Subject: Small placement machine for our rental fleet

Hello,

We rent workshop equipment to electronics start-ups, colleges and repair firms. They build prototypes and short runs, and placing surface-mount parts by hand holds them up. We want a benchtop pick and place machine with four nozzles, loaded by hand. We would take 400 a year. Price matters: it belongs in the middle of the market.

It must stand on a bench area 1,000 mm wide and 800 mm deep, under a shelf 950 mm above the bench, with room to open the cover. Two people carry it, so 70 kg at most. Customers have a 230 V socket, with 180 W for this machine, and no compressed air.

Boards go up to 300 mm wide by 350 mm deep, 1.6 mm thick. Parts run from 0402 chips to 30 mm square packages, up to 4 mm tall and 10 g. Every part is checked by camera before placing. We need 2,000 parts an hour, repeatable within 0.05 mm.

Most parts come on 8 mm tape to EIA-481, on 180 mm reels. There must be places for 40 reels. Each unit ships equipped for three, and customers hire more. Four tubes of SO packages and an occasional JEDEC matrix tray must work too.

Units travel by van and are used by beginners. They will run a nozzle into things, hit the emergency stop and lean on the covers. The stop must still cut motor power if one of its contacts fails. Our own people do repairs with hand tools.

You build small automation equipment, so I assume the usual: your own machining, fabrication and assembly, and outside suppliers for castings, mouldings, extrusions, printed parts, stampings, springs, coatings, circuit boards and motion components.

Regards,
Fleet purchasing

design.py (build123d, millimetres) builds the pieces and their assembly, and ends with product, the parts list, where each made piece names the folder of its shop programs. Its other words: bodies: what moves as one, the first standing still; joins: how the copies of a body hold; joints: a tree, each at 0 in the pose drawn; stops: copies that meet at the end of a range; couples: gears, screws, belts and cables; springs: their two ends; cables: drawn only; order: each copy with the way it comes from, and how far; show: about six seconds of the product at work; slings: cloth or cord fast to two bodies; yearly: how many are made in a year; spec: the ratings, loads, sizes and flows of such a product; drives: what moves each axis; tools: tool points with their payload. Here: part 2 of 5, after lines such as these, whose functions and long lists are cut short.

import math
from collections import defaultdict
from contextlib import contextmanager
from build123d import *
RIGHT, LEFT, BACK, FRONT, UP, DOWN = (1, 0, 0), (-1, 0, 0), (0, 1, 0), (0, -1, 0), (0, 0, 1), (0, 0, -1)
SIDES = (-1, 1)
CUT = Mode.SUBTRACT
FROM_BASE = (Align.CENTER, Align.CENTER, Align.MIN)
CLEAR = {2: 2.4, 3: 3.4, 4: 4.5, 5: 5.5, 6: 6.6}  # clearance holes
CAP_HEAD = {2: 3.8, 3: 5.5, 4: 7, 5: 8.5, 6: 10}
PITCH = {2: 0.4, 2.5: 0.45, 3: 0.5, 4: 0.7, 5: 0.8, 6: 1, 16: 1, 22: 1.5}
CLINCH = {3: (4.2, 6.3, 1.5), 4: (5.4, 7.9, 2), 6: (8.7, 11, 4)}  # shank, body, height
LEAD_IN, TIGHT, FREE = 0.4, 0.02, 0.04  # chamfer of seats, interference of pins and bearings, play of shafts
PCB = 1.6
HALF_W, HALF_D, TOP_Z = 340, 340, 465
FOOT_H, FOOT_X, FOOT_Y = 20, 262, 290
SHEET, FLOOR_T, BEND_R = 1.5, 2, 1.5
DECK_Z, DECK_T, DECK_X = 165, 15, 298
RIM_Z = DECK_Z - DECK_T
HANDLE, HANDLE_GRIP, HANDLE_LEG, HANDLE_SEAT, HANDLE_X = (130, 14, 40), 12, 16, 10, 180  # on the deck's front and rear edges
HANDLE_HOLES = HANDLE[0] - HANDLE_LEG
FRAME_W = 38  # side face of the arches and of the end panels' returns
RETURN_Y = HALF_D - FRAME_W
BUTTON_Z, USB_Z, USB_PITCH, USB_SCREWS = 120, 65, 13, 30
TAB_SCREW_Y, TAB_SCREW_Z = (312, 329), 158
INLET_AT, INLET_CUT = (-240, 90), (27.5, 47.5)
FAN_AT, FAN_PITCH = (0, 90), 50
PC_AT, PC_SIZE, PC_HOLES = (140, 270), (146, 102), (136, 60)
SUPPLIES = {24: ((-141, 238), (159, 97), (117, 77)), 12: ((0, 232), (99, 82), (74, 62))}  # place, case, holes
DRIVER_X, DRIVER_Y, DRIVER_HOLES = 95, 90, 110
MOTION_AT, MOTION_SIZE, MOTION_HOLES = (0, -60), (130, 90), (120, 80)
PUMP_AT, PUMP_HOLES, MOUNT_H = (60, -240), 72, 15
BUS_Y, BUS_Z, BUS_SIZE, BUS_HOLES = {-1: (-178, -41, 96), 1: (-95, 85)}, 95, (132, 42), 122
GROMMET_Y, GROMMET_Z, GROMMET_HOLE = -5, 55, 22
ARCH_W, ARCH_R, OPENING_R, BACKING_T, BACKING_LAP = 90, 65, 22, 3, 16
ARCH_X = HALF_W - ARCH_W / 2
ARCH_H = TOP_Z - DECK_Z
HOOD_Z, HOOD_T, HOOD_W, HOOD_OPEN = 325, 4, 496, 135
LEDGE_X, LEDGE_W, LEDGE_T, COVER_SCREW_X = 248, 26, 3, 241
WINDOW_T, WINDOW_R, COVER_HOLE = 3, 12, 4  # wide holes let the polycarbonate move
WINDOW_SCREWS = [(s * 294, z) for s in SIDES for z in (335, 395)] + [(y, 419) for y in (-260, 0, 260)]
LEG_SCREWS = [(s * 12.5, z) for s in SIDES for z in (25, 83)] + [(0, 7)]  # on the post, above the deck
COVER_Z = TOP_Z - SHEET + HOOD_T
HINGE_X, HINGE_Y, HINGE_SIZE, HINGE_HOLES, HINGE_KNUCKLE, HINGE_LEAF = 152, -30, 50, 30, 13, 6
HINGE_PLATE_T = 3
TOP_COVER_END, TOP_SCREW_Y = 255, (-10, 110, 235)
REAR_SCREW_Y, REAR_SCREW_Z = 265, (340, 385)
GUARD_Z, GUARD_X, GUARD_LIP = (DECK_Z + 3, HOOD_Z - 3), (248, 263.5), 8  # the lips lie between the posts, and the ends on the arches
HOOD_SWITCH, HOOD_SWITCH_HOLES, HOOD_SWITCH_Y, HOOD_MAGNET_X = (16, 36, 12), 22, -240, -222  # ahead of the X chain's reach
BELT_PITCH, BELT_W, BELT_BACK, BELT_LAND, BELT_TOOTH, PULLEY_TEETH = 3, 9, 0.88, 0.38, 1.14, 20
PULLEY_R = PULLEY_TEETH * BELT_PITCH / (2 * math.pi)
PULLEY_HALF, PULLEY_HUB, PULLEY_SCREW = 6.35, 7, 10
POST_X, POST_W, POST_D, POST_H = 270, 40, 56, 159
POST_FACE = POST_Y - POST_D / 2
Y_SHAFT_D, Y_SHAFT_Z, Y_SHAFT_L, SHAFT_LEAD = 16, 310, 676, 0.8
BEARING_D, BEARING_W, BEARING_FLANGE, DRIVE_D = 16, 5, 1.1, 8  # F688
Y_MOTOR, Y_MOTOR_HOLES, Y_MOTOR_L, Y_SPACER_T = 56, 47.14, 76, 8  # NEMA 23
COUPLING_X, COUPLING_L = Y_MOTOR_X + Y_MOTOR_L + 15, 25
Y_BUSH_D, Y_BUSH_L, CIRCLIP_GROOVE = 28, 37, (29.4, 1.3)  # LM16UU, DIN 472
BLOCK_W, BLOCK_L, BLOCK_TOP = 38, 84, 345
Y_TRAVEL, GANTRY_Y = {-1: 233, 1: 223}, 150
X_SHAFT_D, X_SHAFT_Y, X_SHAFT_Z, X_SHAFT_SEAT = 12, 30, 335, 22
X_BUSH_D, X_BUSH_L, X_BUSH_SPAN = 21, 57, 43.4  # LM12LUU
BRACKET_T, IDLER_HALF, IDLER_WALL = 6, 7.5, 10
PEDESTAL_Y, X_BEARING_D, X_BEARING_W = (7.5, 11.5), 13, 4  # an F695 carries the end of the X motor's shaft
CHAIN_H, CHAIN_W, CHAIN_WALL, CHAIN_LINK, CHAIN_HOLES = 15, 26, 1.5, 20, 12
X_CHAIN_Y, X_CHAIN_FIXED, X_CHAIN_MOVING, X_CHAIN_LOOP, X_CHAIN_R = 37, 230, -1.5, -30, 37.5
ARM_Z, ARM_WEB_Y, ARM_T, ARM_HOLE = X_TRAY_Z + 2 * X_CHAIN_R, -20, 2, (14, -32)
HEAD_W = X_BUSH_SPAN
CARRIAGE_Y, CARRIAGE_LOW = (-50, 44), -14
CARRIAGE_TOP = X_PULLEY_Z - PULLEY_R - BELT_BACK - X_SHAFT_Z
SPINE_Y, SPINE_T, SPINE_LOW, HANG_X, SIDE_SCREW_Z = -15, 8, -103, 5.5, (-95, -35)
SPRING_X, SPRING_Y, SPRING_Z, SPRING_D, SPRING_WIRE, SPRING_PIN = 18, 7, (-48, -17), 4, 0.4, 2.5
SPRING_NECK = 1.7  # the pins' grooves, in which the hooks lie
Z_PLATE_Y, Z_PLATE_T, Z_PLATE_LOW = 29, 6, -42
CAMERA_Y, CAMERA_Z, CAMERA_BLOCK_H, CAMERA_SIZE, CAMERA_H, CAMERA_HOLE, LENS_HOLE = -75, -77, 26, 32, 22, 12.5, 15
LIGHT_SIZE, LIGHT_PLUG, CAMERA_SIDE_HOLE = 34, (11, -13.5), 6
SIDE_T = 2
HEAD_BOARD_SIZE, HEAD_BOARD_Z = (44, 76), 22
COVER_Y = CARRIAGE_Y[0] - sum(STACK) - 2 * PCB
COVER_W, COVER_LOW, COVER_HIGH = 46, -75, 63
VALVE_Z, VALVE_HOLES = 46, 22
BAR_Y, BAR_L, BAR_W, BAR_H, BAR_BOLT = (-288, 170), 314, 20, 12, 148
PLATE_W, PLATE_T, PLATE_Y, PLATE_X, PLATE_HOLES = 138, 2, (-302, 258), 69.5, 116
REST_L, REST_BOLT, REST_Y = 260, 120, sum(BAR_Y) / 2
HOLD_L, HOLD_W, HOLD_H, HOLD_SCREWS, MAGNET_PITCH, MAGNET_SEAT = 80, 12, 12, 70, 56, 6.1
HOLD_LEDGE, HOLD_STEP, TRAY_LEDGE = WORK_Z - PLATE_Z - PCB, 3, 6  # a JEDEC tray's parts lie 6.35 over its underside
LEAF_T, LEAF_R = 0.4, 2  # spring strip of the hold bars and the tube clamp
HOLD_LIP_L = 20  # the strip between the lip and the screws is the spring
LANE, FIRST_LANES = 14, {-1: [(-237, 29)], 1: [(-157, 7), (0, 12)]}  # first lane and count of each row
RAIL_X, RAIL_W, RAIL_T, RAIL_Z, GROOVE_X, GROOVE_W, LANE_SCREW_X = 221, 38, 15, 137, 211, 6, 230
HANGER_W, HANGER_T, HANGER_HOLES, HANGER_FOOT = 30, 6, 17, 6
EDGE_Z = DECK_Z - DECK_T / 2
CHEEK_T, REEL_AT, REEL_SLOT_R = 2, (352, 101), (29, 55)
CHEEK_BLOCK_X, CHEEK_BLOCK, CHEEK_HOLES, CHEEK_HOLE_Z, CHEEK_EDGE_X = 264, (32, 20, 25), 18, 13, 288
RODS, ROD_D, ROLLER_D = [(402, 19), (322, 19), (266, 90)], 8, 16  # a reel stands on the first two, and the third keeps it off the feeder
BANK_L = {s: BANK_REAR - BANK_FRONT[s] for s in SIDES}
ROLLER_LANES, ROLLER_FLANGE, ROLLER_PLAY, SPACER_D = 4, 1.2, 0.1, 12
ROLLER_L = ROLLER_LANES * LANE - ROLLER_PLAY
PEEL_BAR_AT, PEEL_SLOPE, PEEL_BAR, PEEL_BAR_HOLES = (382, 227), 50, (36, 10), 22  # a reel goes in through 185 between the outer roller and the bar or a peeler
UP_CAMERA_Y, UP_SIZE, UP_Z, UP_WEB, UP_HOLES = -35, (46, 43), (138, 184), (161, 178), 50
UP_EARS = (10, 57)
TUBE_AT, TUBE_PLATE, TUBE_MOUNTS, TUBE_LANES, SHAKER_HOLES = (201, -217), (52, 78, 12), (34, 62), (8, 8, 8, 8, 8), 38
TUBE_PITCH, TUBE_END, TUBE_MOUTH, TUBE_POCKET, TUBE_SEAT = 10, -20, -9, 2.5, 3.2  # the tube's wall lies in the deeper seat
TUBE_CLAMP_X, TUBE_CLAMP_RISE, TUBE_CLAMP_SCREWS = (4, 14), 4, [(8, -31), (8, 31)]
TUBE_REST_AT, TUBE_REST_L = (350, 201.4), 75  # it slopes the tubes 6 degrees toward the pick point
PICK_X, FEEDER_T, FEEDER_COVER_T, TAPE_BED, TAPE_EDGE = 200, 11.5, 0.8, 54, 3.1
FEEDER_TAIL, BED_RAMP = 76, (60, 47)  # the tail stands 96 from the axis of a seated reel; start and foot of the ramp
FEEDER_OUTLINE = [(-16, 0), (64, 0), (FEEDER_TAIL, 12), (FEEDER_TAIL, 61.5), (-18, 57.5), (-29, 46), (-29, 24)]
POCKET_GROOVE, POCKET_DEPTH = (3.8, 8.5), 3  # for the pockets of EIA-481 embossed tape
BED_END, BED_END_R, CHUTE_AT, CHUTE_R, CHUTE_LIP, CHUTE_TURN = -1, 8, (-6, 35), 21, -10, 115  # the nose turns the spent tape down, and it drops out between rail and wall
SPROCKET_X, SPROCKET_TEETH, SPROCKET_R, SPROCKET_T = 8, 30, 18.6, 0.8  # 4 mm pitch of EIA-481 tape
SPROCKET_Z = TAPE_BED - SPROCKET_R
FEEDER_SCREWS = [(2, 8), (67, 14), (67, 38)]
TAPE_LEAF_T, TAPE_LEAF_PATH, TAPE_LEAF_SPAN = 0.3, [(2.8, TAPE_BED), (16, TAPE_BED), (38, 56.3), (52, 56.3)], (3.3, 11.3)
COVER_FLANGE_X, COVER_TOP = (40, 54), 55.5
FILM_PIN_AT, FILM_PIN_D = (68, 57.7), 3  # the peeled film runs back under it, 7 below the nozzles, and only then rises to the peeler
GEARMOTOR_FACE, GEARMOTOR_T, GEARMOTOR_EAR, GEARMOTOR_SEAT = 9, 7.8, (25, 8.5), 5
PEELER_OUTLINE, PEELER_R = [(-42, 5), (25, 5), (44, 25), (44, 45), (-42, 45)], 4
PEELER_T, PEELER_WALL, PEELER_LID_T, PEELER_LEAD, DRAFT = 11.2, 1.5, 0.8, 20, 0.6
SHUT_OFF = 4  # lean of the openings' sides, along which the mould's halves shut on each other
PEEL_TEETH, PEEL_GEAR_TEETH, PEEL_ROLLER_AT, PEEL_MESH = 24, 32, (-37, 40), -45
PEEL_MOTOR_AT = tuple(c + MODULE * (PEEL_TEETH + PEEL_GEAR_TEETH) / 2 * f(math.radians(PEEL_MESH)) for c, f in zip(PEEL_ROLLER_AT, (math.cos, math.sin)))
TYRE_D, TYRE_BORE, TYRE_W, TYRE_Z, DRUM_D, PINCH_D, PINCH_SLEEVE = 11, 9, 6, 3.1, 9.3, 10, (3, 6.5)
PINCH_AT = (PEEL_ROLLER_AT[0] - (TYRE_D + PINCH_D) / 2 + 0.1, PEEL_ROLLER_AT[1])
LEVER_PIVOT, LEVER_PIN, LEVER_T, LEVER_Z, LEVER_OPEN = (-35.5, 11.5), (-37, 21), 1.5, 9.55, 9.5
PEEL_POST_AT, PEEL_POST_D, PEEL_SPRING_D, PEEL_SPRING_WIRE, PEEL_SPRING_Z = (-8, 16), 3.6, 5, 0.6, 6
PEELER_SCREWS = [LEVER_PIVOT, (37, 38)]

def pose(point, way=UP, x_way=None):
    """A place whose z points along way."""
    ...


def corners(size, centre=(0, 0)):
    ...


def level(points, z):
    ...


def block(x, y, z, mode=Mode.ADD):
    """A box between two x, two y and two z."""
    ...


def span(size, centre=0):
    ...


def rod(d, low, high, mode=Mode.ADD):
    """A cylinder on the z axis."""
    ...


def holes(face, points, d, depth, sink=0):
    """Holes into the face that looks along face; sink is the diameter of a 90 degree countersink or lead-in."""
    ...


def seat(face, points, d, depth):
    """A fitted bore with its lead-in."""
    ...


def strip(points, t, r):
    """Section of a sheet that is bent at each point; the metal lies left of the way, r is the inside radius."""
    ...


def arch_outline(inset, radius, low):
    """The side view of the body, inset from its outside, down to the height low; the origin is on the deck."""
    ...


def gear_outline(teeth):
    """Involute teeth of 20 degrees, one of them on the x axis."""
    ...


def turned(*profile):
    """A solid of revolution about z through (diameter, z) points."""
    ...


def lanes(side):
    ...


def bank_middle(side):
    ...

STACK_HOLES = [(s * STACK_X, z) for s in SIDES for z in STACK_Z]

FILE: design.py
SIDE_SCREWS = [(SPINE_Y, z) for z in SIDE_SCREW_Z] + [(CAMERA_Y + s * CAMERA_SIDE_HOLE, SIDE_SCREW_Z[0]) for s in SIDES]


def make_head_side():
    """Black plate that carries the camera block; drawn flat, x is the machine's y."""
    front, low, top = CAMERA_Y - LIGHT_SIZE / 2, SPINE_LOW, CARRIAGE_LOW - 1
    with BuildPart() as plate:
        with BuildSketch() as outline:
            Polygon((front, low), (SPINE_Y + 9, low), (SPINE_Y + 9, Z_PLATE_LOW), (20, Z_PLATE_LOW), (20, top), (CARRIAGE_Y[0], top), (CARRIAGE_Y[0], Z_PLATE_LOW),
                    (SPINE_Y - 9, Z_PLATE_LOW), (SPINE_Y - 9, low + 15), (front + LIGHT_SIZE, low + 15), (front + LIGHT_SIZE, CAMERA_Z), (front, CAMERA_Z), align=None)
            fillet(outline.vertices(), 2)
            with Locations(*SIDE_SCREWS):
                Circle(CLEAR[3] / 2, mode=CUT)
        extrude(amount=SIDE_T / 2, both=True)
    return plate.part


CAMERA_SCREWS = [(s * CAMERA_HOLE, s * CAMERA_HOLE) for s in SIDES]


def make_camera_block():
    with BuildPart() as mount:
        block(span(HEAD_W), span(LIGHT_SIZE), (-CAMERA_BLOCK_H, 0))
        seat(UP, [(0, 0, 0)], LENS_HOLE, CAMERA_BLOCK_H)
        holes(UP, [(x, -y, 0) for x, y in CAMERA_SCREWS], CLEAR[3], CAMERA_BLOCK_H)
        for s in SIDES:
            holes((s, 0, 0), [(s * HEAD_W / 2, y, SIDE_SCREW_Z[0] - CAMERA_Z) for y in span(2 * CAMERA_SIDE_HOLE)], 3, 7)
    return mount.part


def make_head_cover():
    face = COVER_Y - SHEET
    with BuildPart() as cover:
        with BuildSketch(Plane.YZ):
            add(strip([(CARRIAGE_Y[0] - 10, COVER_HIGH), (face, COVER_HIGH), (face, COVER_LOW)], SHEET, 6))
        extrude(amount=COVER_W / 2, both=True)
        fillet(cover.edges().filter_by(Axis.Y).group_by(Axis.Z)[0], 3)
        holes(FRONT, [(x, face, z) for x, z in STACK_HOLES], CLEAR[3], SHEET)
    return cover.part


def make_chain_arm():
    """It carries the moving end of the X chain, and the valves on its web."""
    top = ARM_Z - X_SHAFT_Z
    with BuildPart() as arm:
        with BuildSketch(Plane.YZ):
            add(strip([(ARM_HOLE[1] - 7, CARRIAGE_TOP), (ARM_WEB_Y, CARRIAGE_TOP), (ARM_WEB_Y, top - ARM_T), (X_CHAIN_Y + CHAIN_W / 2, top - ARM_T)], ARM_T, ARM_T))
        extrude(amount=HEAD_W / 2, both=True)
        holes(DOWN, [(s * ARM_HOLE[0], ARM_HOLE[1], CARRIAGE_TOP) for s in SIDES], CLEAR[3], ARM_T)
        holes(BACK, [(x, ARM_WEB_Y, VALVE_Z) for x in span(VALVE_HOLES)], CLINCH[3][0], ARM_T)
        holes(UP, [(X_CHAIN_MOVING - CHAIN_LINK / 2, y, top) for y in span(CHAIN_HOLES, X_CHAIN_Y)], CLINCH[3][0], ARM_T)
    return arm.part


# Circuit boards

def circuit_board(size, screws, window=0):
    with BuildPart() as board:
        with BuildSketch():
            Rectangle(*size)
            with Locations(*screws):
                Circle(1.6, mode=CUT)
            if window:
                Circle(window / 2, mode=CUT)
        extrude(amount=PCB)
    return board.part


HEAD_BOARD_SCREWS = [(x, z - HEAD_BOARD_Z) for x, z in STACK_HOLES]
BUS_SCREWS = [(x, 0) for x in span(BUS_HOLES)]


def make_motion_board():
    return circuit_board(MOTION_SIZE, corners(MOTION_HOLES))


def make_head_board():
    return circuit_board(HEAD_BOARD_SIZE, HEAD_BOARD_SCREWS)


def make_light_board():
    return circuit_board((LIGHT_SIZE, LIGHT_SIZE), CAMERA_SCREWS, LENS_HOLE)


def make_bus_board():
    return circuit_board(BUS_SIZE, BUS_SCREWS)


# Board support, up camera and tube feeder

def make_plate_bar():
    with BuildPart() as bar:
        Box(BAR_L, BAR_W, BAR_H, align=FROM_BASE)
        holes(UP, [(s * BAR_BOLT, 0, BAR_H) for s in SIDES], CLEAR[5], BAR_H, 11.2)
        holes(UP, [(x, 0, BAR_H) for s in SIDES for x in span(PLATE_HOLES, s * PLATE_X)], 3, BAR_H)
    return bar.part


def make_plate_rest():  # under the middle of the plates, it keeps the board flat within 0.1
    with BuildPart() as bar:
        Box(REST_L, BAR_W, BAR_H, align=FROM_BASE)
        holes(UP, [(s * REST_BOLT, 0, BAR_H) for s in SIDES], CLEAR[5], BAR_H, 11.2)
    return bar.part


def make_board_plate():
    """Magnetic stainless sheet, on which the hold bars stand."""
    with BuildPart() as plate:
        with BuildSketch(Plane.YZ):
            add(strip([(PLATE_Y[1], 0), (PLATE_Y[0], 0), (PLATE_Y[0], -13)], PLATE_T, PLATE_T))
        extrude(amount=PLATE_W / 2, both=True)
        holes(UP, [(x, y, 0) for x in span(PLATE_HOLES) for y in BAR_Y], CLEAR[3], PLATE_T)
        holes(UP, [(42 * i, 100 * k, 0) for i in (-1, 0, 1) for k in range(-2, 2)], 3.2, PLATE_T)  # for locating pins
    return plate.part


def make_hold_bar():
    """Stands anywhere on the plates by two magnets. A board's edge lies on its high ledge, a JEDEC matrix tray's on the low one."""
    with BuildPart() as bar:
        Box(HOLD_L, HOLD_W, HOLD_H, align=FROM_BASE)
        for s, ledge in zip(SIDES, (TRAY_LEDGE, HOLD_LEDGE)):
            block(span(HOLD_L), (s * (HOLD_W / 2 - HOLD_STEP), s * HOLD_W / 2), (ledge, HOLD_H), CUT)
        holes(DOWN, [(x, 0, 0) for x in span(MAGNET_PITCH)], MAGNET_SEAT, 3)
        holes(UP, [(x, 0, HOLD_H) for x in span(HOLD_SCREWS)], 3, 7)
    return bar.part


def make_hold_leaf():
    """The board's edge is pushed under its flared lip, which it lifts 0.5 against about 3 N."""
    half, reach, flare, angle = HOLD_W / 2 - HOLD_STEP, 1.5, 2, math.radians(30)
    with BuildPart() as leaf:
        block(span(HOLD_L), span(2 * half), (0, LEAF_T))
        with BuildSketch(Plane.YZ):
            add(strip([(0, 0), (half + reach, 0), (half + reach + flare * math.cos(angle), flare * math.sin(angle))], LEAF_T, LEAF_R))
        extrude(amount=HOLD_LIP_L / 2, both=True)
        holes(UP, [(x, 0, LEAF_T) for x in span(HOLD_SCREWS)], CLEAR[3], LEAF_T)
    return leaf.part


def make_up_camera_housing():
    """The origin is on its top; the camera hangs under the web and the light lies on it."""
    low, under, over = UP_Z[0] - UP_Z[1], UP_WEB[0] - UP_Z[1], UP_WEB[1] - UP_Z[1]
    with BuildPart() as housing:
        block(span(UP_SIZE[0]), span(UP_SIZE[1]), (low, 0))
        block((-UP_SIZE[0] / 2, UP_EARS[0] - UP_SIZE[0] / 2), span(UP_EARS[1]), (low, 0))
        with BuildSketch(Plane.XY.offset(over)):
            RectangleRounded(LIGHT_SIZE + 4, LIGHT_SIZE + 4, 3.5)
            with Locations((UP_SIZE[0] / 2, LIGHT_PLUG[1] + 1)):
                Rectangle(16, 7)  # way for the light's lead
        extrude(amount=-over, mode=CUT)
        with BuildSketch(Plane.XY.offset(low)):
            RectangleRounded(CAMERA_SIZE + 4, CAMERA_SIZE + 4, 4.5)
        extrude(amount=under - low, mode=CUT)
        holes(UP, [(0, 0, over)], LENS_HOLE, over - under)
        holes(UP, [(*p, over) for p in CAMERA_SCREWS], CLEAR[3], over - under)
        holes(LEFT, [(-UP_SIZE[0] / 2, y, EDGE_Z - UP_Z[1]) for y in span(UP_HOLES)], CLEAR[3], UP_EARS[0])
    return housing.part


TUBE_Y = [(k - (len(TUBE_LANES) - 1) / 2) * TUBE_PITCH for k in range(len(TUBE_LANES))]


def make_tube_plate():
    """Five lanes for tubes of SO packages; a tube butts on the step in its lane, and the parts slide out to the closed end."""
    with BuildPart() as plate:
        Box(*TUBE_PLATE, align=FROM_BASE)
        for start, depth in ((TUBE_END, TUBE_POCKET), (TUBE_MOUTH, TUBE_SEAT)):
            with BuildSketch(Plane.XY.offset(TUBE_PLATE[2])):
                for y, width in zip(TUBE_Y, TUBE_LANES):
                    with Locations((start, y)):
                        RectangleRounded(TUBE_PLATE[0], width, 1.6, align=(Align.MIN, Align.CENTER))
            extrude(amount=-depth, mode=CUT)
        holes(UP, [(*p, TUBE_PLATE[2]) for p in corners(TUBE_MOUNTS)], CLEAR[4], TUBE_PLATE[2], 9)
        holes(UP, level(TUBE_CLAMP_SCREWS, TUBE_PLATE[2]), 3, 7)
        holes(DOWN, [(0, y, 0) for y in span(SHAKER_HOLES)], 3, 5)
    return plate.part


def make_tube_clamp():
    """A spring comb; a tube, 4 high, is pushed under its finger and lifts it 1."""
    near, far = TUBE_CLAMP_X
    with BuildPart() as comb:
        block(TUBE_CLAMP_X, span(TUBE_PLATE[1] - 6), (0, LEAF_T))
        for y in TUBE_Y:
            with BuildSketch(Plane.XZ.offset(-y)):
                add(strip([(TUBE_MOUTH + 2, -TUBE_CLAMP_RISE - 0.2), (near - 2, 0), (far, 0)], LEAF_T, LEAF_R))
            extrude(amount=TUBE_PITCH / 4, both=True)
        holes(UP, level(TUBE_CLAMP_SCREWS, LEAF_T), CLEAR[3], LEAF_T)
    return comb.part


def make_tube_rest():
    with BuildPart() as rest:
        rod(ROD_D, 0, TUBE_REST_L)
        holes(DOWN, [(0, 0, 0)], 4, 10)
    return rest.part


# Feeder banks

def feeder_rail(side):
    """The origin is on its top; +x looks outward, and the left rail stands turned half round."""
    ends = [(x, e * (BANK_L[side] - HANGER_T) / 2, 0) for x in span(HANGER_FOOT) for e in SIDES]
    with BuildPart() as rail:
        block(span(RAIL_W), span(BANK_L[side]), (-RAIL_T, 0))
        block(span(GROOVE_W, GROOVE_X - RAIL_X), span(BANK_L[side]), (-3, 0), CUT)
        holes(UP, ends + [(LANE_SCREW_X - RAIL_X, side * (y - bank_middle(side)), 0) for y in lanes(side)], CLEAR[3], RAIL_T)
    return rail.part


def make_left_rail():
    return feeder_rail(-1)


def make_right_rail():
    return feeder_rail(1)


def make_rail_hanger():
    with BuildPart() as hanger:
        Box(HANGER_W, HANGER_T, DECK_Z - RAIL_Z, align=FROM_BASE)
        holes(BACK, [(x, HANGER_T / 2, EDGE_Z - RAIL_Z) for x in span(HANGER_HOLES)], CLEAR[4], HANGER_T, 9)
        holes(DOWN, [(x, 0, 0) for x in span(HANGER_FOOT)], 3, 7)
    return hanger.part


def make_cheek_block():
    width, depth, height = CHEEK_BLOCK
    with BuildPart() as mount:
        Box(*CHEEK_BLOCK, align=FROM_BASE)
        holes(UP, [(0, 0, height)], CLEAR[5], height)
        holes(UP, [(0, 0, height)], 10, 5.5)
        holes(BACK, [(x, depth / 2, CHEEK_HOLE_Z) for x in span(CHEEK_HOLES)], 4, 11)
    return mount.part


PEEL_WAY = (math.cos(math.radians(PEEL_SLOPE)), -math.sin(math.radians(PEEL_SLOPE)))
CHEEK_FIXINGS = [(x, DECK_Z + CHEEK_HOLE_Z) for x in span(CHEEK_HOLES, CHEEK_BLOCK_X)] + [(CHEEK_EDGE_X, EDGE_Z)]
PEEL_BAR_SCREWS = [(PEEL_BAR_AT[0] + u * PEEL_WAY[0], PEEL_BAR_AT[1] + u * PEEL_WAY[1]) for u in span(PEEL_BAR_HOLES)]


def make_cheek():
    """Drawn flat about the middle of its openings."""
    inner, outer = REEL_SLOT_R
    with BuildPart() as cheek:
        with BuildSketch() as outline:
            with BuildLine():
                Polyline((415, 45), (418, 8), (312, 8), (272, 20), (246, 70), (246, 186), (408, 268), (448, 218))
                ThreePointArc((448, 218), (414, 130), (415, 45))
            make_face()
            fillet([v for v in outline.vertices() if abs(v.Y - 45) > 1], 8)
            with Locations(*CHEEK_FIXINGS, *RODS, *PEEL_BAR_SCREWS):
                Circle(CLEAR[4] / 2, mode=CUT)
        extrude(outline.sketch.moved(Pos(-REEL_AT[0], -REEL_AT[1])), CHEEK_T / 2, both=True)
        with BuildSketch() as eyes:
            Circle(outer)
            Circle(inner, mode=CUT)
            Polygon((0, 0), (2 * outer, 0.9 * outer), (2 * outer, 2 * outer), (-2 * outer, 2 * outer), (-2 * outer, 0.9 * outer), align=None, mode=Mode.INTERSECT)
            Rectangle(14, 3 * outer, mode=CUT)
            fillet(eyes.vertices(), 4)
            SlotArc(CenterArc((0, 0), (inner + outer) / 2, 222, 96), outer - inner)
            Circle(6)
        extrude(eyes.sketch, CHEEK_T, both=True, mode=CUT)
    return cheek.part


def make_tube_cheek():
    """The cheek beside the tube feeder."""
    with BuildPart() as cheek:
        add(make_cheek())
        holes(UP, [(TUBE_REST_AT[0] - REEL_AT[0], TUBE_REST_AT[1] - REEL_AT[1], CHEEK_T / 2)], CLEAR[4], CHEEK_T)
    return cheek.part


def reel_rod(side):
    length = BANK_L[side] - 2 * CHEEK_T
    with BuildPart() as bar:
        Cylinder(ROD_D / 2, length)
        for s in SIDES:
            holes((0, 0, s), [(0, 0, s * length / 2)], 4, 10)
    return bar.part


def make_left_reel_rod():
    return reel_rod(-1)


def make_right_reel_rod():
    return reel_rod(1)


ROLLER_BORE = ROD_D + 0.3


def roller_core():
    """One half of the bore, with draft from the middle."""
    return Cone(ROLLER_BORE / 2, ROLLER_BORE / 2 + ROLLER_L * math.tan(math.radians(DRAFT)), ROLLER_L, align=FROM_BASE, mode=Mode.PRIVATE)


def make_reel_roller():
    """Four reels of 8 mm tape, to 12.5 wide, stand in its grooves; the next roller's first flange closes the last groove."""
    with BuildPart() as roller:
        Cylinder(SPACER_D / 2, ROLLER_L)
        for k in range(ROLLER_LANES):
            rod(ROLLER_D, *span(ROLLER_FLANGE, (ROLLER_FLANGE - ROLLER_L) / 2 + k * LANE))
        with Locations(Rot(0, 0, 0), Rot(180, 0, 0)):
            add(roller_core(), mode=CUT)
    return roller.part


def peeler_bar(side):
    """x runs down the slope and y looks toward the peelers."""
    length = BANK_L[side] - 2 * CHEEK_T
    with BuildPart() as bar:
        Box(*PEEL_BAR, length)
        holes(BACK, [(0, PEEL_BAR[1] / 2, side * (bank_middle(side) - y)) for y in lanes(side)], CLEAR[3], PEEL_BAR[1])
        for s in SIDES:
            holes((0, 0, s), [(u, 0, s * length / 2) for u in span(PEEL_BAR_HOLES)], 4, 10)
    return bar.part


def make_left_peeler_bar():
    return peeler_bar(-1)


def make_right_peeler_bar():
    return peeler_bar(1)


# Tape feeder and peeler: drawn on their sides, z across the lane

def tape_way():
    """The room over the bed, and the chute round its end."""
    (cx, cy), turn, top = CHUTE_AT, math.radians(CHUTE_TURN), 2 * TAPE_BED
    on_chute = lambda a: (cx - CHUTE_R * math.sin(a), cy + CHUTE_R * math.cos(a))
    lip, heel, inner = on_chute(math.asin((cx - CHUTE_LIP) / CHUTE_R)), on_chute(turn), BED_END - BED_END_R
    with BuildSketch() as way:
        with BuildLine():
            Polyline(lip, (CHUTE_LIP, top), (FEEDER_TAIL, top), (FEEDER_TAIL, BED_RAMP[1]), (BED_RAMP[0], TAPE_BED), (BED_END, TAPE_BED))
            TangentArc((BED_END, TAPE_BED), (inner, TAPE_BED - BED_END_R), tangent=(-1, 0))
            Polyline((inner, TAPE_BED - BED_END_R), (inner, 12), (inner + 5, 0), (heel[0] - heel[1] / math.tan(turn), 0), heel)
            ThreePointArc(heel, on_chute(turn / 2), lip)
        make_face()
        fillet(way.vertices().sort_by_distance((BED_RAMP[0], TAPE_BED))[0], 20)
    return way.sketch


def feeder_blank():
    """The body before the groove for embossed pockets is cut."""
    with BuildPart() as body:
        with BuildSketch():
            Polygon(*FEEDER_OUTLINE, align=None)
            with Locations((GROOVE_X - PICK_X, 0)):
                Rectangle(GROOVE_W - 0.1, 5)  # tongue for the rail's groove
        extrude(amount=FEEDER_T)
        extrude(Plane.XY.offset(TAPE_EDGE) * tape_way(), FEEDER_T, dir=UP, mode=CUT)
        with Locations((SPROCKET_X, SPROCKET_Z)):
            rod(2 * SPROCKET_R + 4, GEARMOTOR_FACE - 0.5, FEEDER_T, CUT)
        with BuildSketch(Plane.XY.offset(GEARMOTOR_FACE - GEARMOTOR_T)):
            with Locations((SPROCKET_X + 15, SPROCKET_Z)):
                RectangleRounded(44, 12.4, 1.6)
        extrude(amount=FEEDER_T, mode=CUT)
        with BuildSketch(Plane.XY.offset(GEARMOTOR_SEAT)):
            with Locations((SPROCKET_X + GEARMOTOR_EAR[0], SPROCKET_Z)):
                RectangleRounded(7, 2 * GEARMOTOR_EAR[1] + 7, 1.6)
        extrude(amount=FEEDER_T, mode=CUT)
        with BuildSketch(Plane.XY.offset(3)):  # way for the lead
            with Locations((SPROCKET_X + 43, SPROCKET_Z)):
                RectangleRounded(20, 12.4, 1.6)
            with Locations((SPROCKET_X + 48, SPROCKET_Z / 2 - 4)):
                Rectangle(10, SPROCKET_Z + 8)
        extrude(amount=FEEDER_T, mode=CUT)
        holes(UP, [(SPROCKET_X + GEARMOTOR_EAR[0], y, GEARMOTOR_SEAT) for y in span(2 * GEARMOTOR_EAR[1], SPROCKET_Z)], 2, GEARMOTOR_SEAT)
        holes(UP, [(*p, FEEDER_T) for p in FEEDER_SCREWS], 2, 6)
        holes(UP, [(*FILM_PIN_AT, TAPE_EDGE)], FILM_PIN_D - TIGHT, TAPE_EDGE)
        holes(FRONT, [(LANE_SCREW_X - PICK_X, 0, LANE / 2)], 3, 7)
    return body.part


def make_feeder_body():
    with BuildPart() as body:
        add(feeder_blank())
        block((BED_END - BED_END_R, FEEDER_TAIL), (TAPE_BED - POCKET_DEPTH, TAPE_BED), POCKET_GROOVE, CUT)
    return body.part


def make_feeder_cover():
    """It closes the side of bed and chute, and its flange carries the tape leaf."""
    t = FEEDER_COVER_T
    top = TAPE_LEAF_PATH[-1][1] + TAPE_LEAF_T + t
    with BuildPart() as cover:
        with BuildSketch():
            Polygon(*FEEDER_OUTLINE, align=None)
            offset(amount=-0.5, kind=Kind.INTERSECTION)
            split(bisect_by=Plane.XZ.offset(-COVER_TOP))
        extrude(amount=t)
        with BuildSketch(Plane.YZ.offset(COVER_FLANGE_X[0])):
            add(strip([(top, TAPE_LEAF_SPAN[0] - FEEDER_T), (top, t), (COVER_TOP, t)], t, t))
        extrude(amount=COVER_FLANGE_X[1] - COVER_FLANGE_X[0])
        holes(UP, [(*p, t) for p in FEEDER_SCREWS], CLEAR[2], t)
    return cover.part


def make_tape_leaf():
    """It presses tape of any thickness on the bed with about 0.8 N. The sprocket's teeth reach through its slot, and the film peels back over its tip."""
    (tip, _), (heel, _), (root, _), (tail, _) = TAPE_LEAF_PATH
    low, high = TAPE_LEAF_SPAN
    with BuildPart() as leaf:
        extrude(Plane.XY.offset(low) * strip(TAPE_LEAF_PATH, TAPE_LEAF_T, 10 * TAPE_LEAF_T), high - low, dir=UP)
        block((tip, heel - 1), span(10, TAPE_BED), span(SPROCKET_T + 0.6, WHEEL_Z + SPROCKET_T / 2), CUT)
        block((root - 4, tail), span(10, TAPE_BED), (FEEDER_T - FEEDER_COVER_T - 0.1, high), CUT)  # clear of the cover's bend
    return leaf.part


D_HOLE = (1.52, 1.02)  # radius and flat, for a 3 mm shaft


def d_hole(depth):
    with BuildSketch() as hole:
        Circle(D_HOLE[0])
        with Locations((D_HOLE[1] + 1, 0)):
            Rectangle(2, 4, mode=CUT)
    extrude(hole.sketch, depth, mode=CUT)


def make_sprocket():
    with BuildPart() as sprocket:
        with BuildSketch():
            Circle(SPROCKET_R - 0.1)
            with PolarLocations(SPROCKET_R, SPROCKET_TEETH):
                Polygon((-0.5, -0.55), (0.5, -0.55), (1.1, -0.35), (1.1, 0.35), (0.5, 0.55), (-0.5, 0.55), align=None)  # 1.36 over the corners, in a hole of 1.5
            with PolarLocations(10.5, 5):
                Circle(4, mode=CUT)
        extrude(amount=SPROCKET_T)
        d_hole(SPROCKET_T)
    return sprocket.part


PEELER_FLOOR = GEARMOTOR_FACE - GEARMOTOR_T


def peeler_outline(inset):
    with BuildSketch() as outline:
        Polygon(*PEELER_OUTLINE, align=None)
        fillet(outline.vertices(), PEELER_R)
        if inset:
            offset(amount=-inset)
    return outline.sketch


PEEL_EARS = [(PEEL_MOTOR_AT[0] + GEARMOTOR_EAR[0], y) for y in span(2 * GEARMOTOR_EAR[1], PEEL_MOTOR_AT[1])]
PEELER_LOW, PEELER_HIGH = PEELER_OUTLINE[0][1], PEELER_OUTLINE[-1][1]
LEVER_STOP = 16.9  # the end wall reaches so far, and stops the lever


def peeler_block():
    """The shell's outside, with draft from its rim."""
    return extrude(Pos(0, 0, PEELER_T) * peeler_outline(0), -PEELER_T, taper=DRAFT, mode=Mode.PRIVATE)

def peeler_openings():
    """The open corner for rollers and lever, and the way for the lead."""
    with BuildPart(mode=Mode.PRIVATE) as openings:
        with BuildSketch(Plane.XY.offset(PEELER_T)):
            with Locations((PEEL_ROLLER_AT[0] + 8, LEVER_STOP)):
                Rectangle(20, PEELER_HIGH, align=(Align.MAX, Align.MIN))
            with Locations((PEELER_LEAD, PEELER_LOW)):
                Rectangle(5, 6)
        extrude(amount=PEELER_FLOOR - PEELER_T, taper=SHUT_OFF)
    return openings.part


def peeler_hollow():
    """The shell's inside; its walls meet the floor in a round of half a wall."""
    with BuildPart(mode=Mode.PRIVATE) as hollow:
        extrude(Plane.XY.offset(PEELER_T) * peeler_outline(PEELER_WALL), PEELER_FLOOR - PEELER_T, taper=DRAFT)
        fillet(hollow.edges().group_by(Axis.Z)[0], PEELER_WALL / 2)
    return hollow.part


def peeler_moulding():
    floor = Plane.XY.offset(PEELER_FLOOR)
    with BuildPart() as shell:
        add(peeler_block())
        add(peeler_hollow(), mode=CUT)
        add(peeler_openings(), mode=CUT)
        with BuildSketch(floor):  # boss of the fixing screw
            with Locations((0, PEELER_LOW + 4.5)):
                Rectangle(5.6, 7)
        extrude(amount=PEELER_T - PEELER_FLOOR - 1.4, taper=DRAFT)
        for angle in (45, 135):  # gussets on which the lever lies
            with BuildSketch(floor):
                with Locations(LEVER_PIVOT):
                    Rectangle(8.4, 1.2, rotation=angle)
            extrude(amount=LEVER_Z - 0.1 - PEELER_FLOOR, taper=DRAFT)
        for points, d, height in ((PEELER_SCREWS, 4.8, PEELER_T), (PEEL_EARS, 4.6, GEARMOTOR_SEAT), ([PEEL_ROLLER_AT], 3.05, PEELER_T - 0.2), ([PEEL_POST_AT], PEEL_POST_D, PEELER_T - 0.2)):
            with Locations(*level(points, PEELER_FLOOR)):
                Cone(d / 2, d / 2 - (height - PEELER_FLOOR) * math.tan(math.radians(DRAFT)), height - PEELER_FLOOR, align=FROM_BASE)
        for points, top, depth in ((PEELER_SCREWS, PEELER_T, 7), (PEEL_EARS, GEARMOTOR_SEAT, GEARMOTOR_SEAT)):  # pilots of the tapping screws
            with Locations(*level(points, top - depth)):
                Cone(0.9 - depth * math.tan(math.radians(DRAFT)), 0.9, depth, align=FROM_BASE, mode=CUT)
    return shell.part


def make_peeler_shell():
    with BuildPart() as shell:
        add(peeler_moulding())
        holes(FRONT, [(0, PEELER_LOW, LANE / 2)], 2.3, 7)
    return shell.part


def make_peeler_lid():
    with BuildPart() as lid:
        extrude(peeler_outline(0), PEELER_LID_T)
        holes(UP, [(*p, PEELER_LID_T) for p in PEELER_SCREWS], CLEAR[2], PEELER_LID_T)
    return lid.part


PEEL_ROLLER_L, PEEL_ROLLER_FACE, PEEL_GEAR_T = 9.6, 1.7, 1.6


def make_peel_roller():
    """A gear, and the drum for the tyre."""
    with BuildPart() as roller:
        extrude(gear_outline(PEEL_TEETH), PEEL_ROLLER_FACE)
        rod(DRUM_D, PEEL_ROLLER_FACE, PEEL_ROLLER_L)
        chamfer(roller.edges().group_by(Axis.Z)[-1], LEAD_IN)
        rod(3.2, 0, PEEL_ROLLER_L, CUT)
    return roller.part


def make_peel_gear():
    with BuildPart() as gear:
        extrude(gear_outline(PEEL_GEAR_TEETH), PEEL_GEAR_T)
        d_hole(PEEL_GEAR_T)
    return gear.part


def make_peel_lever():
    """A thumb on its tab opens the nip, and the film is laid in from the side."""
    with BuildPart() as lever:
        with BuildSketch() as outline:
            Polygon((-39.5, 7.5), (-31.5, 7.5), (-31.5, 15), (-34, 24), (-44.5, 32), (-44.5, 43), (-47, 52), (-52.5, 52), (-50.5, 42), (-50.5, 30), (-39.5, 20), align=None)
            fillet(outline.vertices(), 2)
            for at, d in ((LEVER_PIVOT, 4.9), (LEVER_PIN, SPRING_PIN - TIGHT), (PINCH_AT, 2)):
                with Locations(at):
                    Circle(d / 2, mode=CUT)
        extrude(amount=LEVER_T)
    return lever.part


PINCH_FACE, PINCH_HUB, PINCH_L = 5.8, 6, PINCH_SLEEVE[1] - 0.1


def make_pinch_roller():
    """Its hub keeps it clear of the gear beside it."""
    with BuildPart() as roller:
        rod(PINCH_D, 0, PINCH_FACE)
        rod(PINCH_HUB, 0, PINCH_L)
        rod(PINCH_SLEEVE[0] + 0.1, 0, PINCH_L, CUT)
    return roller.part


PEEL_SPRING_L = math.dist(LEVER_PIN, PEEL_POST_AT) - (SPRING_PIN + PEEL_POST_D) / 2


def make_peel_spring():  # hooked on the lever's pin and the shell's post, it pulls 7.6 N, which gives 2.5 N at the nip
    with BuildPart() as spring:
        rod(PEEL_SPRING_D, 0, PEEL_SPRING_L)
        rod(PEEL_SPRING_D - 2 * PEEL_SPRING_WIRE, 0, PEEL_SPRING_L, CUT)
    return spring.part


# Arches and covers: the origin is on the deck, and +x looks outward

def over_the_top(inset, t, low, ends=(None, None)):
    """Section of a sheet that follows the body's side view, from the rear over the top to the front."""
    y, z = HALF_D - inset, ARCH_H - inset
    rear = [(y, low - DECK_Z), (y, z)] if ends[0] is None else [(ends[0], z)]
    front = [(-y, z), (-y, low - DECK_Z)] if ends[1] is None else [(ends[1], z)]
    return strip(rear + front, t, ARCH_R - inset - t)


def make_arch_band():
    with BuildPart() as band:
        extrude(Plane.YZ * over_the_top(0, SHEET, DECK_Z), ARCH_W / 2, both=True)
        for s in SIDES:
            holes((0, s, 0), [(x + POST_X - ARCH_X, s * HALF_D, z) for x, z in LEG_SCREWS], CLEAR[4], SHEET)
    return band.part


def make_arch_frame():
    with BuildPart() as frame:
        with BuildSketch(Plane.YZ):
            add(arch_outline(SHEET, ARCH_R - SHEET, DECK_Z))
            add(arch_outline(FRAME_W, OPENING_R, DECK_Z), mode=CUT)
        extrude(amount=SHEET)
    return frame.part


def make_arch_backing():
    """Welded behind the frame: the window screws to it, and its ends reach down into the base."""
    with BuildPart() as backing:
        with BuildSketch(Plane.YZ):
            add(arch_outline(4, ARCH_R - 4, RIM_Z + 1))
            add(arch_outline(FRAME_W + BACKING_LAP, 10, DECK_Z), mode=CUT)
            with Locations((0, HOOD_Z - DECK_Z)):
                Rectangle(2 * (RETURN_Y + 2), 2 * HOOD_Z, align=(Align.CENTER, Align.MAX), mode=CUT)
        extrude(amount=-BACKING_T)
        holes(RIGHT, [(0, y, z - DECK_Z) for y, z in WINDOW_SCREWS + [(s * y, TAB_SCREW_Z) for s in SIDES for y in TAB_SCREW_Y]], 3, BACKING_T)
    return backing.part


def make_window():
    with BuildPart() as window:
        extrude(Plane.YZ * arch_outline(FRAME_W + 0.5, OPENING_R, HOOD_Z), WINDOW_T, dir=RIGHT)
        fillet(window.edges().filter_by(Axis.X).group_by(Axis.Z)[0], WINDOW_R)
        holes(LEFT, [(0, y, z - DECK_Z) for y, z in WINDOW_SCREWS], COVER_HOLE, WINDOW_T)
    return window.part


def make_gap_guard():
    """Closes the gap between deck and hood; drawn for the front, in the machine's place."""
    (low, high), (lips, ends) = GUARD_Z, GUARD_X
    face, knee = -HALF_D - SHEET, BEND_R + 2 * SHEET
    with BuildPart() as guard:
        with BuildSketch(Plane.YZ):
            add(strip([(face + GUARD_LIP, high), (face, high), (face, low), (face + GUARD_LIP, low)], SHEET, BEND_R))
        extrude(amount=ends, both=True)
        for s in SIDES:
            for z in ((low - 1, low + knee), (high - knee, high + 1)):
                block((s * lips, s * (ends + 1)), span(40, face), z, CUT)
        holes(FRONT, [(s * (POST_X + x), face, DECK_Z + z) for s in SIDES for x, z in LEG_SCREWS if x < 0], CLEAR[4], SHEET)
    return guard.part


def make_ledge():
    """The covers lie on it. It has two rows of tapped holes, so that one piece serves both arches; the row under the band stays empty."""
    rows = span(2 * (LEDGE_X - COVER_SCREW_X))
    with BuildPart() as ledge:
        extrude(Plane.YZ * over_the_top(SHEET, LEDGE_T, HOOD_Z), LEDGE_W / 2, both=True)
        fillet(ledge.edges().filter_by(Axis.Y).group_by(Axis.Z)[0], 5)
        holes(UP, [(x, y, ARCH_H - SHEET) for x in rows for y in (*TOP_SCREW_Y, REAR_SCREW_Y)], 3, LEDGE_T)
        holes(BACK, [(x, HALF_D - SHEET, z - DECK_Z) for x in rows for z in REAR_SCREW_Z], 3, LEDGE_T)
        holes(UP, [(LEDGE_X - COVER_SCREW_X, y, ARCH_H - SHEET) for y in span(HOOD_SWITCH_HOLES, HOOD_SWITCH_Y)], CLEAR[3], LEDGE_T, 6.75)  # for the hood switch, on the left
    return ledge.part


HINGE_SCREWS = [x for s in SIDES for x in span(HINGE_HOLES, s * HINGE_X)]


def make_top_cover():
    with BuildPart() as cover:
        block(span(HOOD_W + 2), (HINGE_Y + 1, TOP_COVER_END), (-HOOD_T, 0))
        holes(UP, [(s * COVER_SCREW_X, y, 0) for s in SIDES for y in TOP_SCREW_Y], COVER_HOLE, HOOD_T)
        holes(UP, [(x, HINGE_Y + HINGE_HOLES / 2, 0) for x in HINGE_SCREWS], CLEAR[5], HOOD_T)
    return cover.part


def make_rear_cover():
    with BuildPart() as cover:
        extrude(Plane.YZ * over_the_top(SHEET - HOOD_T, HOOD_T, HOOD_Z, (None, TOP_COVER_END + 1)), HOOD_W / 2, both=True)
        holes(UP, [(s * COVER_SCREW_X, REAR_SCREW_Y, COVER_Z - DECK_Z) for s in SIDES], COVER_HOLE, HOOD_T)
        holes(BACK, [(s * COVER_SCREW_X, HALF_D - SHEET + HOOD_T, z - DECK_Z) for s in SIDES for z in REAR_SCREW_Z], COVER_HOLE, HOOD_T)
    return cover.part


def make_hood():
    """Drawn shut."""
    with BuildPart() as hood:
        extrude(Plane.YZ * over_the_top(SHEET - HOOD_T, HOOD_T, HOOD_Z, (HINGE_Y - 1, None)), HOOD_W / 2, both=True)
        fillet(hood.edges().filter_by(Axis.Y).group_by(Axis.Z)[0], 5)
        holes(UP, [(x, HINGE_Y - HINGE_HOLES / 2, COVER_Z - DECK_Z) for x in HINGE_SCREWS], 6, HOOD_T)
        holes(UP, [(HOOD_MAGNET_X, y, COVER_Z - DECK_Z) for y in span(HOOD_SWITCH_HOLES, HOOD_SWITCH_Y)], COVER_HOLE, HOOD_T)
    return hood.part


def make_hinge_plate():
    """Spreads the hinge screws' grip on the polycarbonate."""
    with BuildPart() as plate:
        with BuildSketch():
            RectangleRounded(HINGE_SIZE, 20, 3)
        extrude(amount=-HINGE_PLATE_T)
        holes(UP, [(x, 0, 0) for x in span(HINGE_HOLES)], CLEAR[5], HINGE_PLATE_T)
    return plate.part


# Standard parts

HEADS = {"Button": {3: (5.7, 1.65), 4: (7.6, 2.2), 5: (9.5, 2.75)}, "Pan": {2: (4, 1.6)}, "Tapping": {2.2: (4.2, 1.8), 2.9: (5.5, 2.4)}}
STANDARDS = {"Cap": "ISO4762 M", "Button": "ISO7380 M", "Sunk": "ISO10642 M", "Pan": "ISO7045 M", "Set": "ISO4026 M", "Tapping": "TAPPING "}


def hex_prism(across, low, high):
    with BuildPart() as prism:
        with BuildSketch(Plane.XY.offset(low)):
            RegularPolygon(across / 2, 6, major_radius=False)
        extrude(amount=high - low)
    return prism.part


def make_screw(kind, d, length):
    width, top = HEADS[kind][d] if kind in HEADS else (CAP_HEAD[d], d) if kind == "Cap" else (d, 0)
    with BuildPart() as screw:
        rod(d, -length, 0)
        if kind == "Sunk":
            add(turned((0, -0.62 * d), (d, -0.62 * d), (2.24 * d, 0), (0, 0)))
        elif top:
            rod(width, 0, top)
            fillet(screw.edges().group_by(Axis.Z)[-1], {"Cap": 0.1 * d, "Button": 0.85 * top}.get(kind, 0.5 * top))
        if kind in ("Pan", "Tapping"):
            for x, y in ((d, 0.25 * d), (0.25 * d, d)):
                block(span(x), span(y), (0.4 * top, top), CUT)
        else:
            add(hex_prism({"Cap": 0.8, "Set": 0.5}.get(kind, 0.62) * d, top - 0.45 * d, top), mode=CUT)
    return screw.part


def ring(outer, bore, low, high):
    return turned((bore, low), (outer, low), (outer, high), (bore, high))


def make_clinch_nut(d):
    shank, body, height = CLINCH[d]
    return turned((d, -0.9), (shank, -0.9), (shank, 0), (body, 0), (body, height), (d, height))


def make_dowel(d, length):
    return turned((0, 0), (d - 0.4, 0), (d, 0.3), (d, length - 0.3), (d - 0.4, length), (0, length))


def make_anchor_pin(length, ends):
    """A dowel with a groove for a spring's hook near one end or both."""
    with BuildPart() as pin:
        add(make_dowel(SPRING_PIN, length))
        for z in (length - 2, 2)[:ends]:
            add(ring(SPRING_PIN + 1, SPRING_NECK, *span(0.8, z)), mode=CUT)
    return pin.part


def make_rod_spacer(length):
    return ring(SPACER_D, ROD_D + 0.2, *span(length))


def make_o_ring(bore, cord):
    return Torus((bore + cord) / 2, cord / 2)


def clip(outer, bore, t, gap):
    with BuildPart() as part:
        add(ring(outer, bore, 0, t))
        block((0, outer), span(gap), (0, t), CUT)
    return part.part


STUD_L = 6


def make_hex_standoff(length):
    with BuildPart() as standoff:
        add(hex_prism(5, 0, length))
        rod(3, -STUD_L, 0)
        rod(3, length - 5.5, length, CUT)
    return standoff.part


def thread(d, points, way, depth, male=False):
    """Threads that run from each point into the face that looks along way."""
    return [{"male": male, "d": d, "pitch": PITCH[d], "from": list(p), "to": list(Vector(p) - Vector(way) * depth)} for p in points]


# Bought units: base

FOOT_SEAT = 5.6


def make_foot():
    return turned((CLEAR[6], 0), (38, 0), (34, -FOOT_H), (14, -FOOT_H), (14, -FOOT_SEAT), (CLEAR[6], -FOOT_SEAT))


def make_handle():
    """Screwed on from outside; z looks away from the deck."""
    length, width, height = HANDLE
    points = [(x, 0, height) for x in span(HANDLE_HOLES)]
    with BuildPart() as handle:
        Box(length, width, height, align=FROM_BASE)
        fillet(handle.edges().filter_by(Axis.Y).group_by(Axis.Z)[-1], 8)
        block(span(length - 2 * HANDLE_LEG), span(width + 2), (-1, height - HANDLE_GRIP), CUT)
        holes(UP, points, CLEAR[5], height)
        holes(UP, points, 9, height - HANDLE_SEAT)
    return handle.part


SUPPLY_H = 30


def make_supply(volts):
    _, (length, width), pitch = SUPPLIES[volts]
    with BuildPart() as supply:
        Box(length, width, SUPPLY_H, align=FROM_BASE)
        block((-length / 2, 14 - length / 2), span(width - 16), (16, SUPPLY_H), CUT)  # terminal strip
        with BuildSketch(Plane.XY.offset(SUPPLY_H)):
            with GridLocations(10, 1, length // 10 - 4, 1):
                Rectangle(4, width - 24)
        extrude(amount=-1, mode=CUT)
        holes(DOWN, [(*p, 0) for p in corners(pitch)], 3, 5)
    return supply.part


def make_computer():
    with BuildPart() as computer:
        Box(*PC_SIZE, PCB, align=FROM_BASE)
        block(span(94), (PC_SIZE[1] / 2 - 18, PC_SIZE[1] / 2 + 2), (PCB, 21))  # sockets for monitor, keyboard and network
        block(span(100), (-38, 24), (PCB, 8))
        for k in range(-5, 6):
            block(span(2, 9.8 * k), (-38, 24), (8, 26))
        holes(UP, [(*p, PCB) for p in corners(PC_HOLES)], CLEAR[3], PCB)
    return computer.part


DRIVER_SIZE, DRIVER_FLANGE = (75, 118, 34), 3


def make_driver():
    width, length, height = DRIVER_SIZE
    with BuildPart() as driver:
        Box(width, length, DRIVER_FLANGE, align=FROM_BASE)
        Box(width, length - 20, height, align=FROM_BASE)
        block((width / 2 - 10, width / 2), span(80), (20, height), CUT)  # plugs
        holes(UP, [(0, y, DRIVER_FLANGE) for y in span(DRIVER_HOLES)], CLEAR[4], DRIVER_FLANGE)
    return driver.part


MOUNT_STUD, MOUNT_TAP = 8, 7


def make_rubber_mount():
    return turned((0, -MOUNT_STUD), (4, -MOUNT_STUD), (4, 0), (15, 0), (15, MOUNT_H), (4, MOUNT_H), (4, MOUNT_H - MOUNT_TAP), (0, MOUNT_H - MOUNT_TAP))


PUMP_FOOT, PUMP_AXIS = 2, 23


def make_pump():
    with BuildPart() as pump:
        Box(PUMP_HOLES + 14, 30, PUMP_FOOT, align=FROM_BASE)
        block(span(42), (-15, 20), (0, 58))  # crank case and diaphragm head
        with Locations(pose((0, 0, PUMP_AXIS), FRONT)):
            rod(37, 0, 68)
        with Locations(pose((0, 20, 50), BACK)):
            rod(14, 0, 24)  # filter
            rod(4, 24, 32)
        holes(UP, [(x, 0, PUMP_FOOT) for x in span(PUMP_HOLES)], CLEAR[4], PUMP_FOOT)
    return pump.part


FAN_T = 15


def make_fan():
    with BuildPart() as fan:
        with BuildSketch():
            RectangleRounded(60, 60, 4)
            Circle(28, mode=CUT)
            Circle(12)
            with PolarLocations(20, 7):
                Rectangle(18, 2)
            with Locations(*corners((FAN_PITCH, FAN_PITCH))):
                Circle(2, mode=CUT)
        extrude(amount=FAN_T)
    return fan.part


def make_inlet():
    width, height = INLET_CUT[0] - 0.2, INLET_CUT[1] - 0.2
    with BuildPart() as inlet:
        with BuildSketch():
            RectangleRounded(width, height, 1)
        extrude(amount=-28)
        block(span(width + 4), span(height + 4), (0, 3))
        block(span(width + 1.2), span(10), (-SHEET - 2, -SHEET))  # barbs
        for s in SIDES:
            block(span(1.5, s * (width / 2 - 2)), span(14), (-28, -1), CUT)
        block(span(19), (-21, -4), (-12, 3), CUT)
        block(span(19), (8, 21), (3, 6))  # rocker, over the fuse drawer
    return inlet.part


def make_earth_lug():
    with BuildPart() as lug:
        rod(8, 0, 0.8)
        block((-16, 0), span(4), (0, 0.8))
        block((-16, -8), span(4), (0, 4))
        rod(4.3, 0, 0.8, CUT)
    return lug.part


STOP_LEGEND_T, STOP_THREAD = 1, 14


def make_stop_body():
    return turned((0, -STOP_THREAD), (22, -STOP_THREAD), (22, 0), (29.5, 0), (29.5, 9), (27, 11), (0, 11))


def make_stop_head():
    with BuildPart() as head:
        rod(20, 11, 18)
        rod(30, 18, 31)
        fillet(head.edges().group_by(Axis.Z)[-1], 4)
    return head.part


def make_stop_contacts():
    with BuildPart() as contacts:
        rod(30, 0, 12)
        block(span(30), span(36), (12, 44))
        rod(22, 0, 12, CUT)
    return contacts.part


PORT_THREAD = 12


def make_port():
    return turned((0, -PORT_THREAD - 4), (10, -PORT_THREAD - 4), (10, -PORT_THREAD), (16, -PORT_THREAD), (16, 0), (20, 0), (20, 2), (15, 2), (15, 8), (0, 8))


def make_port_cap():
    return turned((15, 2.5), (18.5, 2.5), (18.5, 11), (16, 13), (5, 13), (5, 16), (0, 16), (0, 8), (15, 8))


def make_panel_nut():
    with BuildPart() as nut:
        add(hex_prism(19, 0, 3))
        rod(16, 0, 3, CUT)
    return nut.part


def make_power_button():
    return turned((0, -24), (13, -24), (13, -PORT_THREAD), (16, -PORT_THREAD), (16, 0), (19, 0), (19, 1), (17, 2), (13, 2), (13, 0), (0, 0))


def make_usb_socket():
    with BuildPart() as socket:
        block(span(9), span(USB_SCREWS + 8), (-6, 0))
        block(span(9), span(18), (-22, 0))
        block(span(6.6), span(14.6), (0, SHEET))
        block(span(5.2), span(12.6), (-8, SHEET), CUT)
        block((0.2, 2), span(11), (-8, 1))
        holes(UP, [(0, y, 0) for y in span(USB_SCREWS)], 3, 6)
    return socket.part


def make_grommet():
    hole, lip = GROMMET_HOLE, GROMMET_HOLE + 3
    return turned((16, 2), (lip, 2), (lip, 0), (hole, 0), (hole, -SHEET), (lip, -SHEET), (lip, -SHEET - 2), (16, -SHEET - 2))


def make_cable_clip():
    """For a cable of 6 that runs along y."""
    with BuildPart() as holder:
        Box(14, 14, 2.5, align=FROM_BASE)
        with Locations(pose((0, 0, 6), BACK)):
            rod(8.4, -4, 4)
            rod(6, -7, 7, CUT)
        block(span(4), span(8), (6, 12), CUT)
    return holder.part


# Bought units: guides and drives

def make_bearing_outer():
    """The origin is under the flange."""
    low = BEARING_FLANGE - BEARING_W
    return turned((12.1, low), (BEARING_D, low), (BEARING_D, 0), (18, 0), (18, BEARING_FLANGE), (13.6, BEARING_FLANGE), (13.6, 0.8), (12.1, 0.8))


def make_bearing_inner():
    low = BEARING_FLANGE - BEARING_W
    return turned((DRIVE_D, low), (12, low), (12, 0.8), (10.4, 0.8), (10.4, BEARING_FLANGE), (DRIVE_D, BEARING_FLANGE))


def make_x_bearing_outer():
    """The origin is under the flange."""
    return turned((9.1, 1 - X_BEARING_W), (X_BEARING_D, 1 - X_BEARING_W), (X_BEARING_D, 0), (15, 0), (15, 1), (10.6, 1), (10.6, 0.7), (9.1, 0.7))


def make_x_bearing_inner():
    return turned((5, 1 - X_BEARING_W), (9, 1 - X_BEARING_W), (9, 0.7), (7.4, 0.7), (7.4, 1), (5, 1))


def make_y_bush():
    return ring(Y_BUSH_D, Y_SHAFT_D + 0.04, 0, Y_BUSH_L)


def make_x_bush():
    with BuildPart() as bush:
        rod(X_BUSH_D, *span(X_BUSH_L))
        for s in SIDES:
            add(ring(X_BUSH_D + 1, 20, *span(1.3, s * (X_BUSH_SPAN + 1.3) / 2)), mode=CUT)
        rod(X_SHAFT_D + 0.04, *span(X_BUSH_L), CUT)
    return bush.part


def make_y_buffer(end):
    """Its spigot is pressed into the block's bore."""
    length, spigot = POST_FACE - BLOCK_L / 2 - Y_TRAVEL[end], Y_BUSH_D + 0.4
    return turned((17, -3.5), (spigot, -3.5), (spigot, 0), (30, 0), (30, length), (17, length))


HUB_D = 16


def toothed_wheel():
    land, root = PULLEY_R - BELT_LAND, PULLEY_R - BELT_LAND - BELT_TOOTH - 0.1
    with BuildPart() as wheel:
        with BuildSketch():
            Circle(land)
            with PolarLocations(0, PULLEY_TEETH, 180 / PULLEY_TEETH):
                Polygon((root, -0.65), (land + 0.2, -1.1), (land + 0.2, 1.1), (root, 0.65), align=None, mode=CUT)
        extrude(amount=PULLEY_HALF, both=True)
        for s in SIDES:
            rod(23, *span(1, s * (PULLEY_HALF - 0.5)))
    return wheel.part


def make_pulley(bore):
    with BuildPart() as pulley:
        add(toothed_wheel())
        rod(HUB_D, PULLEY_HALF, PULLEY_HALF + PULLEY_HUB)
        rod(bore, -PULLEY_HALF, PULLEY_HALF + PULLEY_HUB, CUT)
        holes(RIGHT, [(HUB_D / 2, 0, PULLEY_SCREW)], 4, HUB_D / 2)
    return pulley.part


def make_idler_wheel():
    with BuildPart() as wheel:
        add(toothed_wheel())
        rod(8.05, -PULLEY_HALF, PULLEY_HALF, CUT)
    return wheel.part


def make_idler_sleeve():
    neck = PULLEY_HALF + 0.05
    return turned((5.05, -IDLER_HALF), (10, -IDLER_HALF), (10, -neck), (8, -neck), (8, neck), (10, neck), (10, IDLER_HALF), (5.05, IDLER_HALF))


def make_belt(centres):
    """Its two ends meet between the clamps."""
    run, land = centres + math.pi * PULLEY_R, PULLEY_R - BELT_LAND

    def point(along, r):
        turn, rest = divmod(along, run)
        angle = max(rest - centres, 0) / PULLEY_R
        x, y = min(rest, centres) - centres / 2 + r * math.sin(angle), r * math.cos(angle)
        return (-x, -y) if turn else (x, y)

    tooth = [(-0.95, land), (-0.6, land - BELT_TOOTH), (0.6, land - BELT_TOOTH), (0.95, land)]
    back = SlotCenterToCenter(centres, 2 * (PULLEY_R + BELT_BACK)).wire()
    teeth = Wire.make_polygon([point((k + 0.5) * BELT_PITCH + a, r) for k in range(round(2 * run / BELT_PITCH)) for a, r in tooth])
    with BuildPart() as belt:
        extrude(Pos(0, 0, -BELT_W / 2) * Face(back, [teeth]), BELT_W, dir=UP, clean=False)
    return belt.part


COUPLING_D, COUPLING_SCREWS = 19, 15


def make_coupling():
    with BuildPart() as coupling:
        add(ring(COUPLING_D, DRIVE_D, *span(COUPLING_L)))
        holes(RIGHT, [(COUPLING_D / 2, 0, z) for z in span(COUPLING_SCREWS)], 4, COUPLING_D / 2)
    return coupling.part


def stepper(size, length, pilot, shaft_d):
    """The face is on z = 0 and the case lies below it; the laminations stand back from the end bells at the corners."""
    with BuildPart() as case:
        block(span(size), span(size), (-length, 0))
        chamfer(case.edges().filter_by(Axis.Z), size / 14)
        with BuildSketch(Plane.XY.offset(-0.2 * length)):
            Rectangle(size + 1, size + 1)
            RectangleRounded(size - 0.4, size - 0.4, size / 4, mode=CUT)
        extrude(amount=-0.45 * length, mode=CUT)
        rod(pilot, 0, 1.5)
        rod(shaft_d + 0.06, -length, 1.5, CUT)
    return case.part


Y_MOTOR_FLANGE, Y_MOTOR_PLUG = 5, 14


def make_y_motor():
    bolts = corners((Y_MOTOR_HOLES, Y_MOTOR_HOLES))
    with BuildPart() as motor:
        add(stepper(Y_MOTOR, Y_MOTOR_L, 38.05, DRIVE_D))
        for x, y in bolts:
            block(span(9, x), span(9, y), (-Y_MOTOR_L, -Y_MOTOR_FLANGE), CUT)
        block(span(36), (Y_MOTOR / 2 - 1, Y_MOTOR / 2 + Y_MOTOR_PLUG), (6 - Y_MOTOR_L, -8))  # socket for windings and encoder
        holes(UP, [(*p, 0) for p in bolts], 5, Y_MOTOR_FLANGE)
    return motor.part


def tapped_stepper(size, length, pilot, shaft_d, pitch, screw):
    with BuildPart() as motor:
        add(stepper(size, length, pilot, shaft_d))
        holes(UP, [(*p, 0) for p in corners((pitch, pitch))], screw, 1.5 * screw + 0.5)
    return motor.part
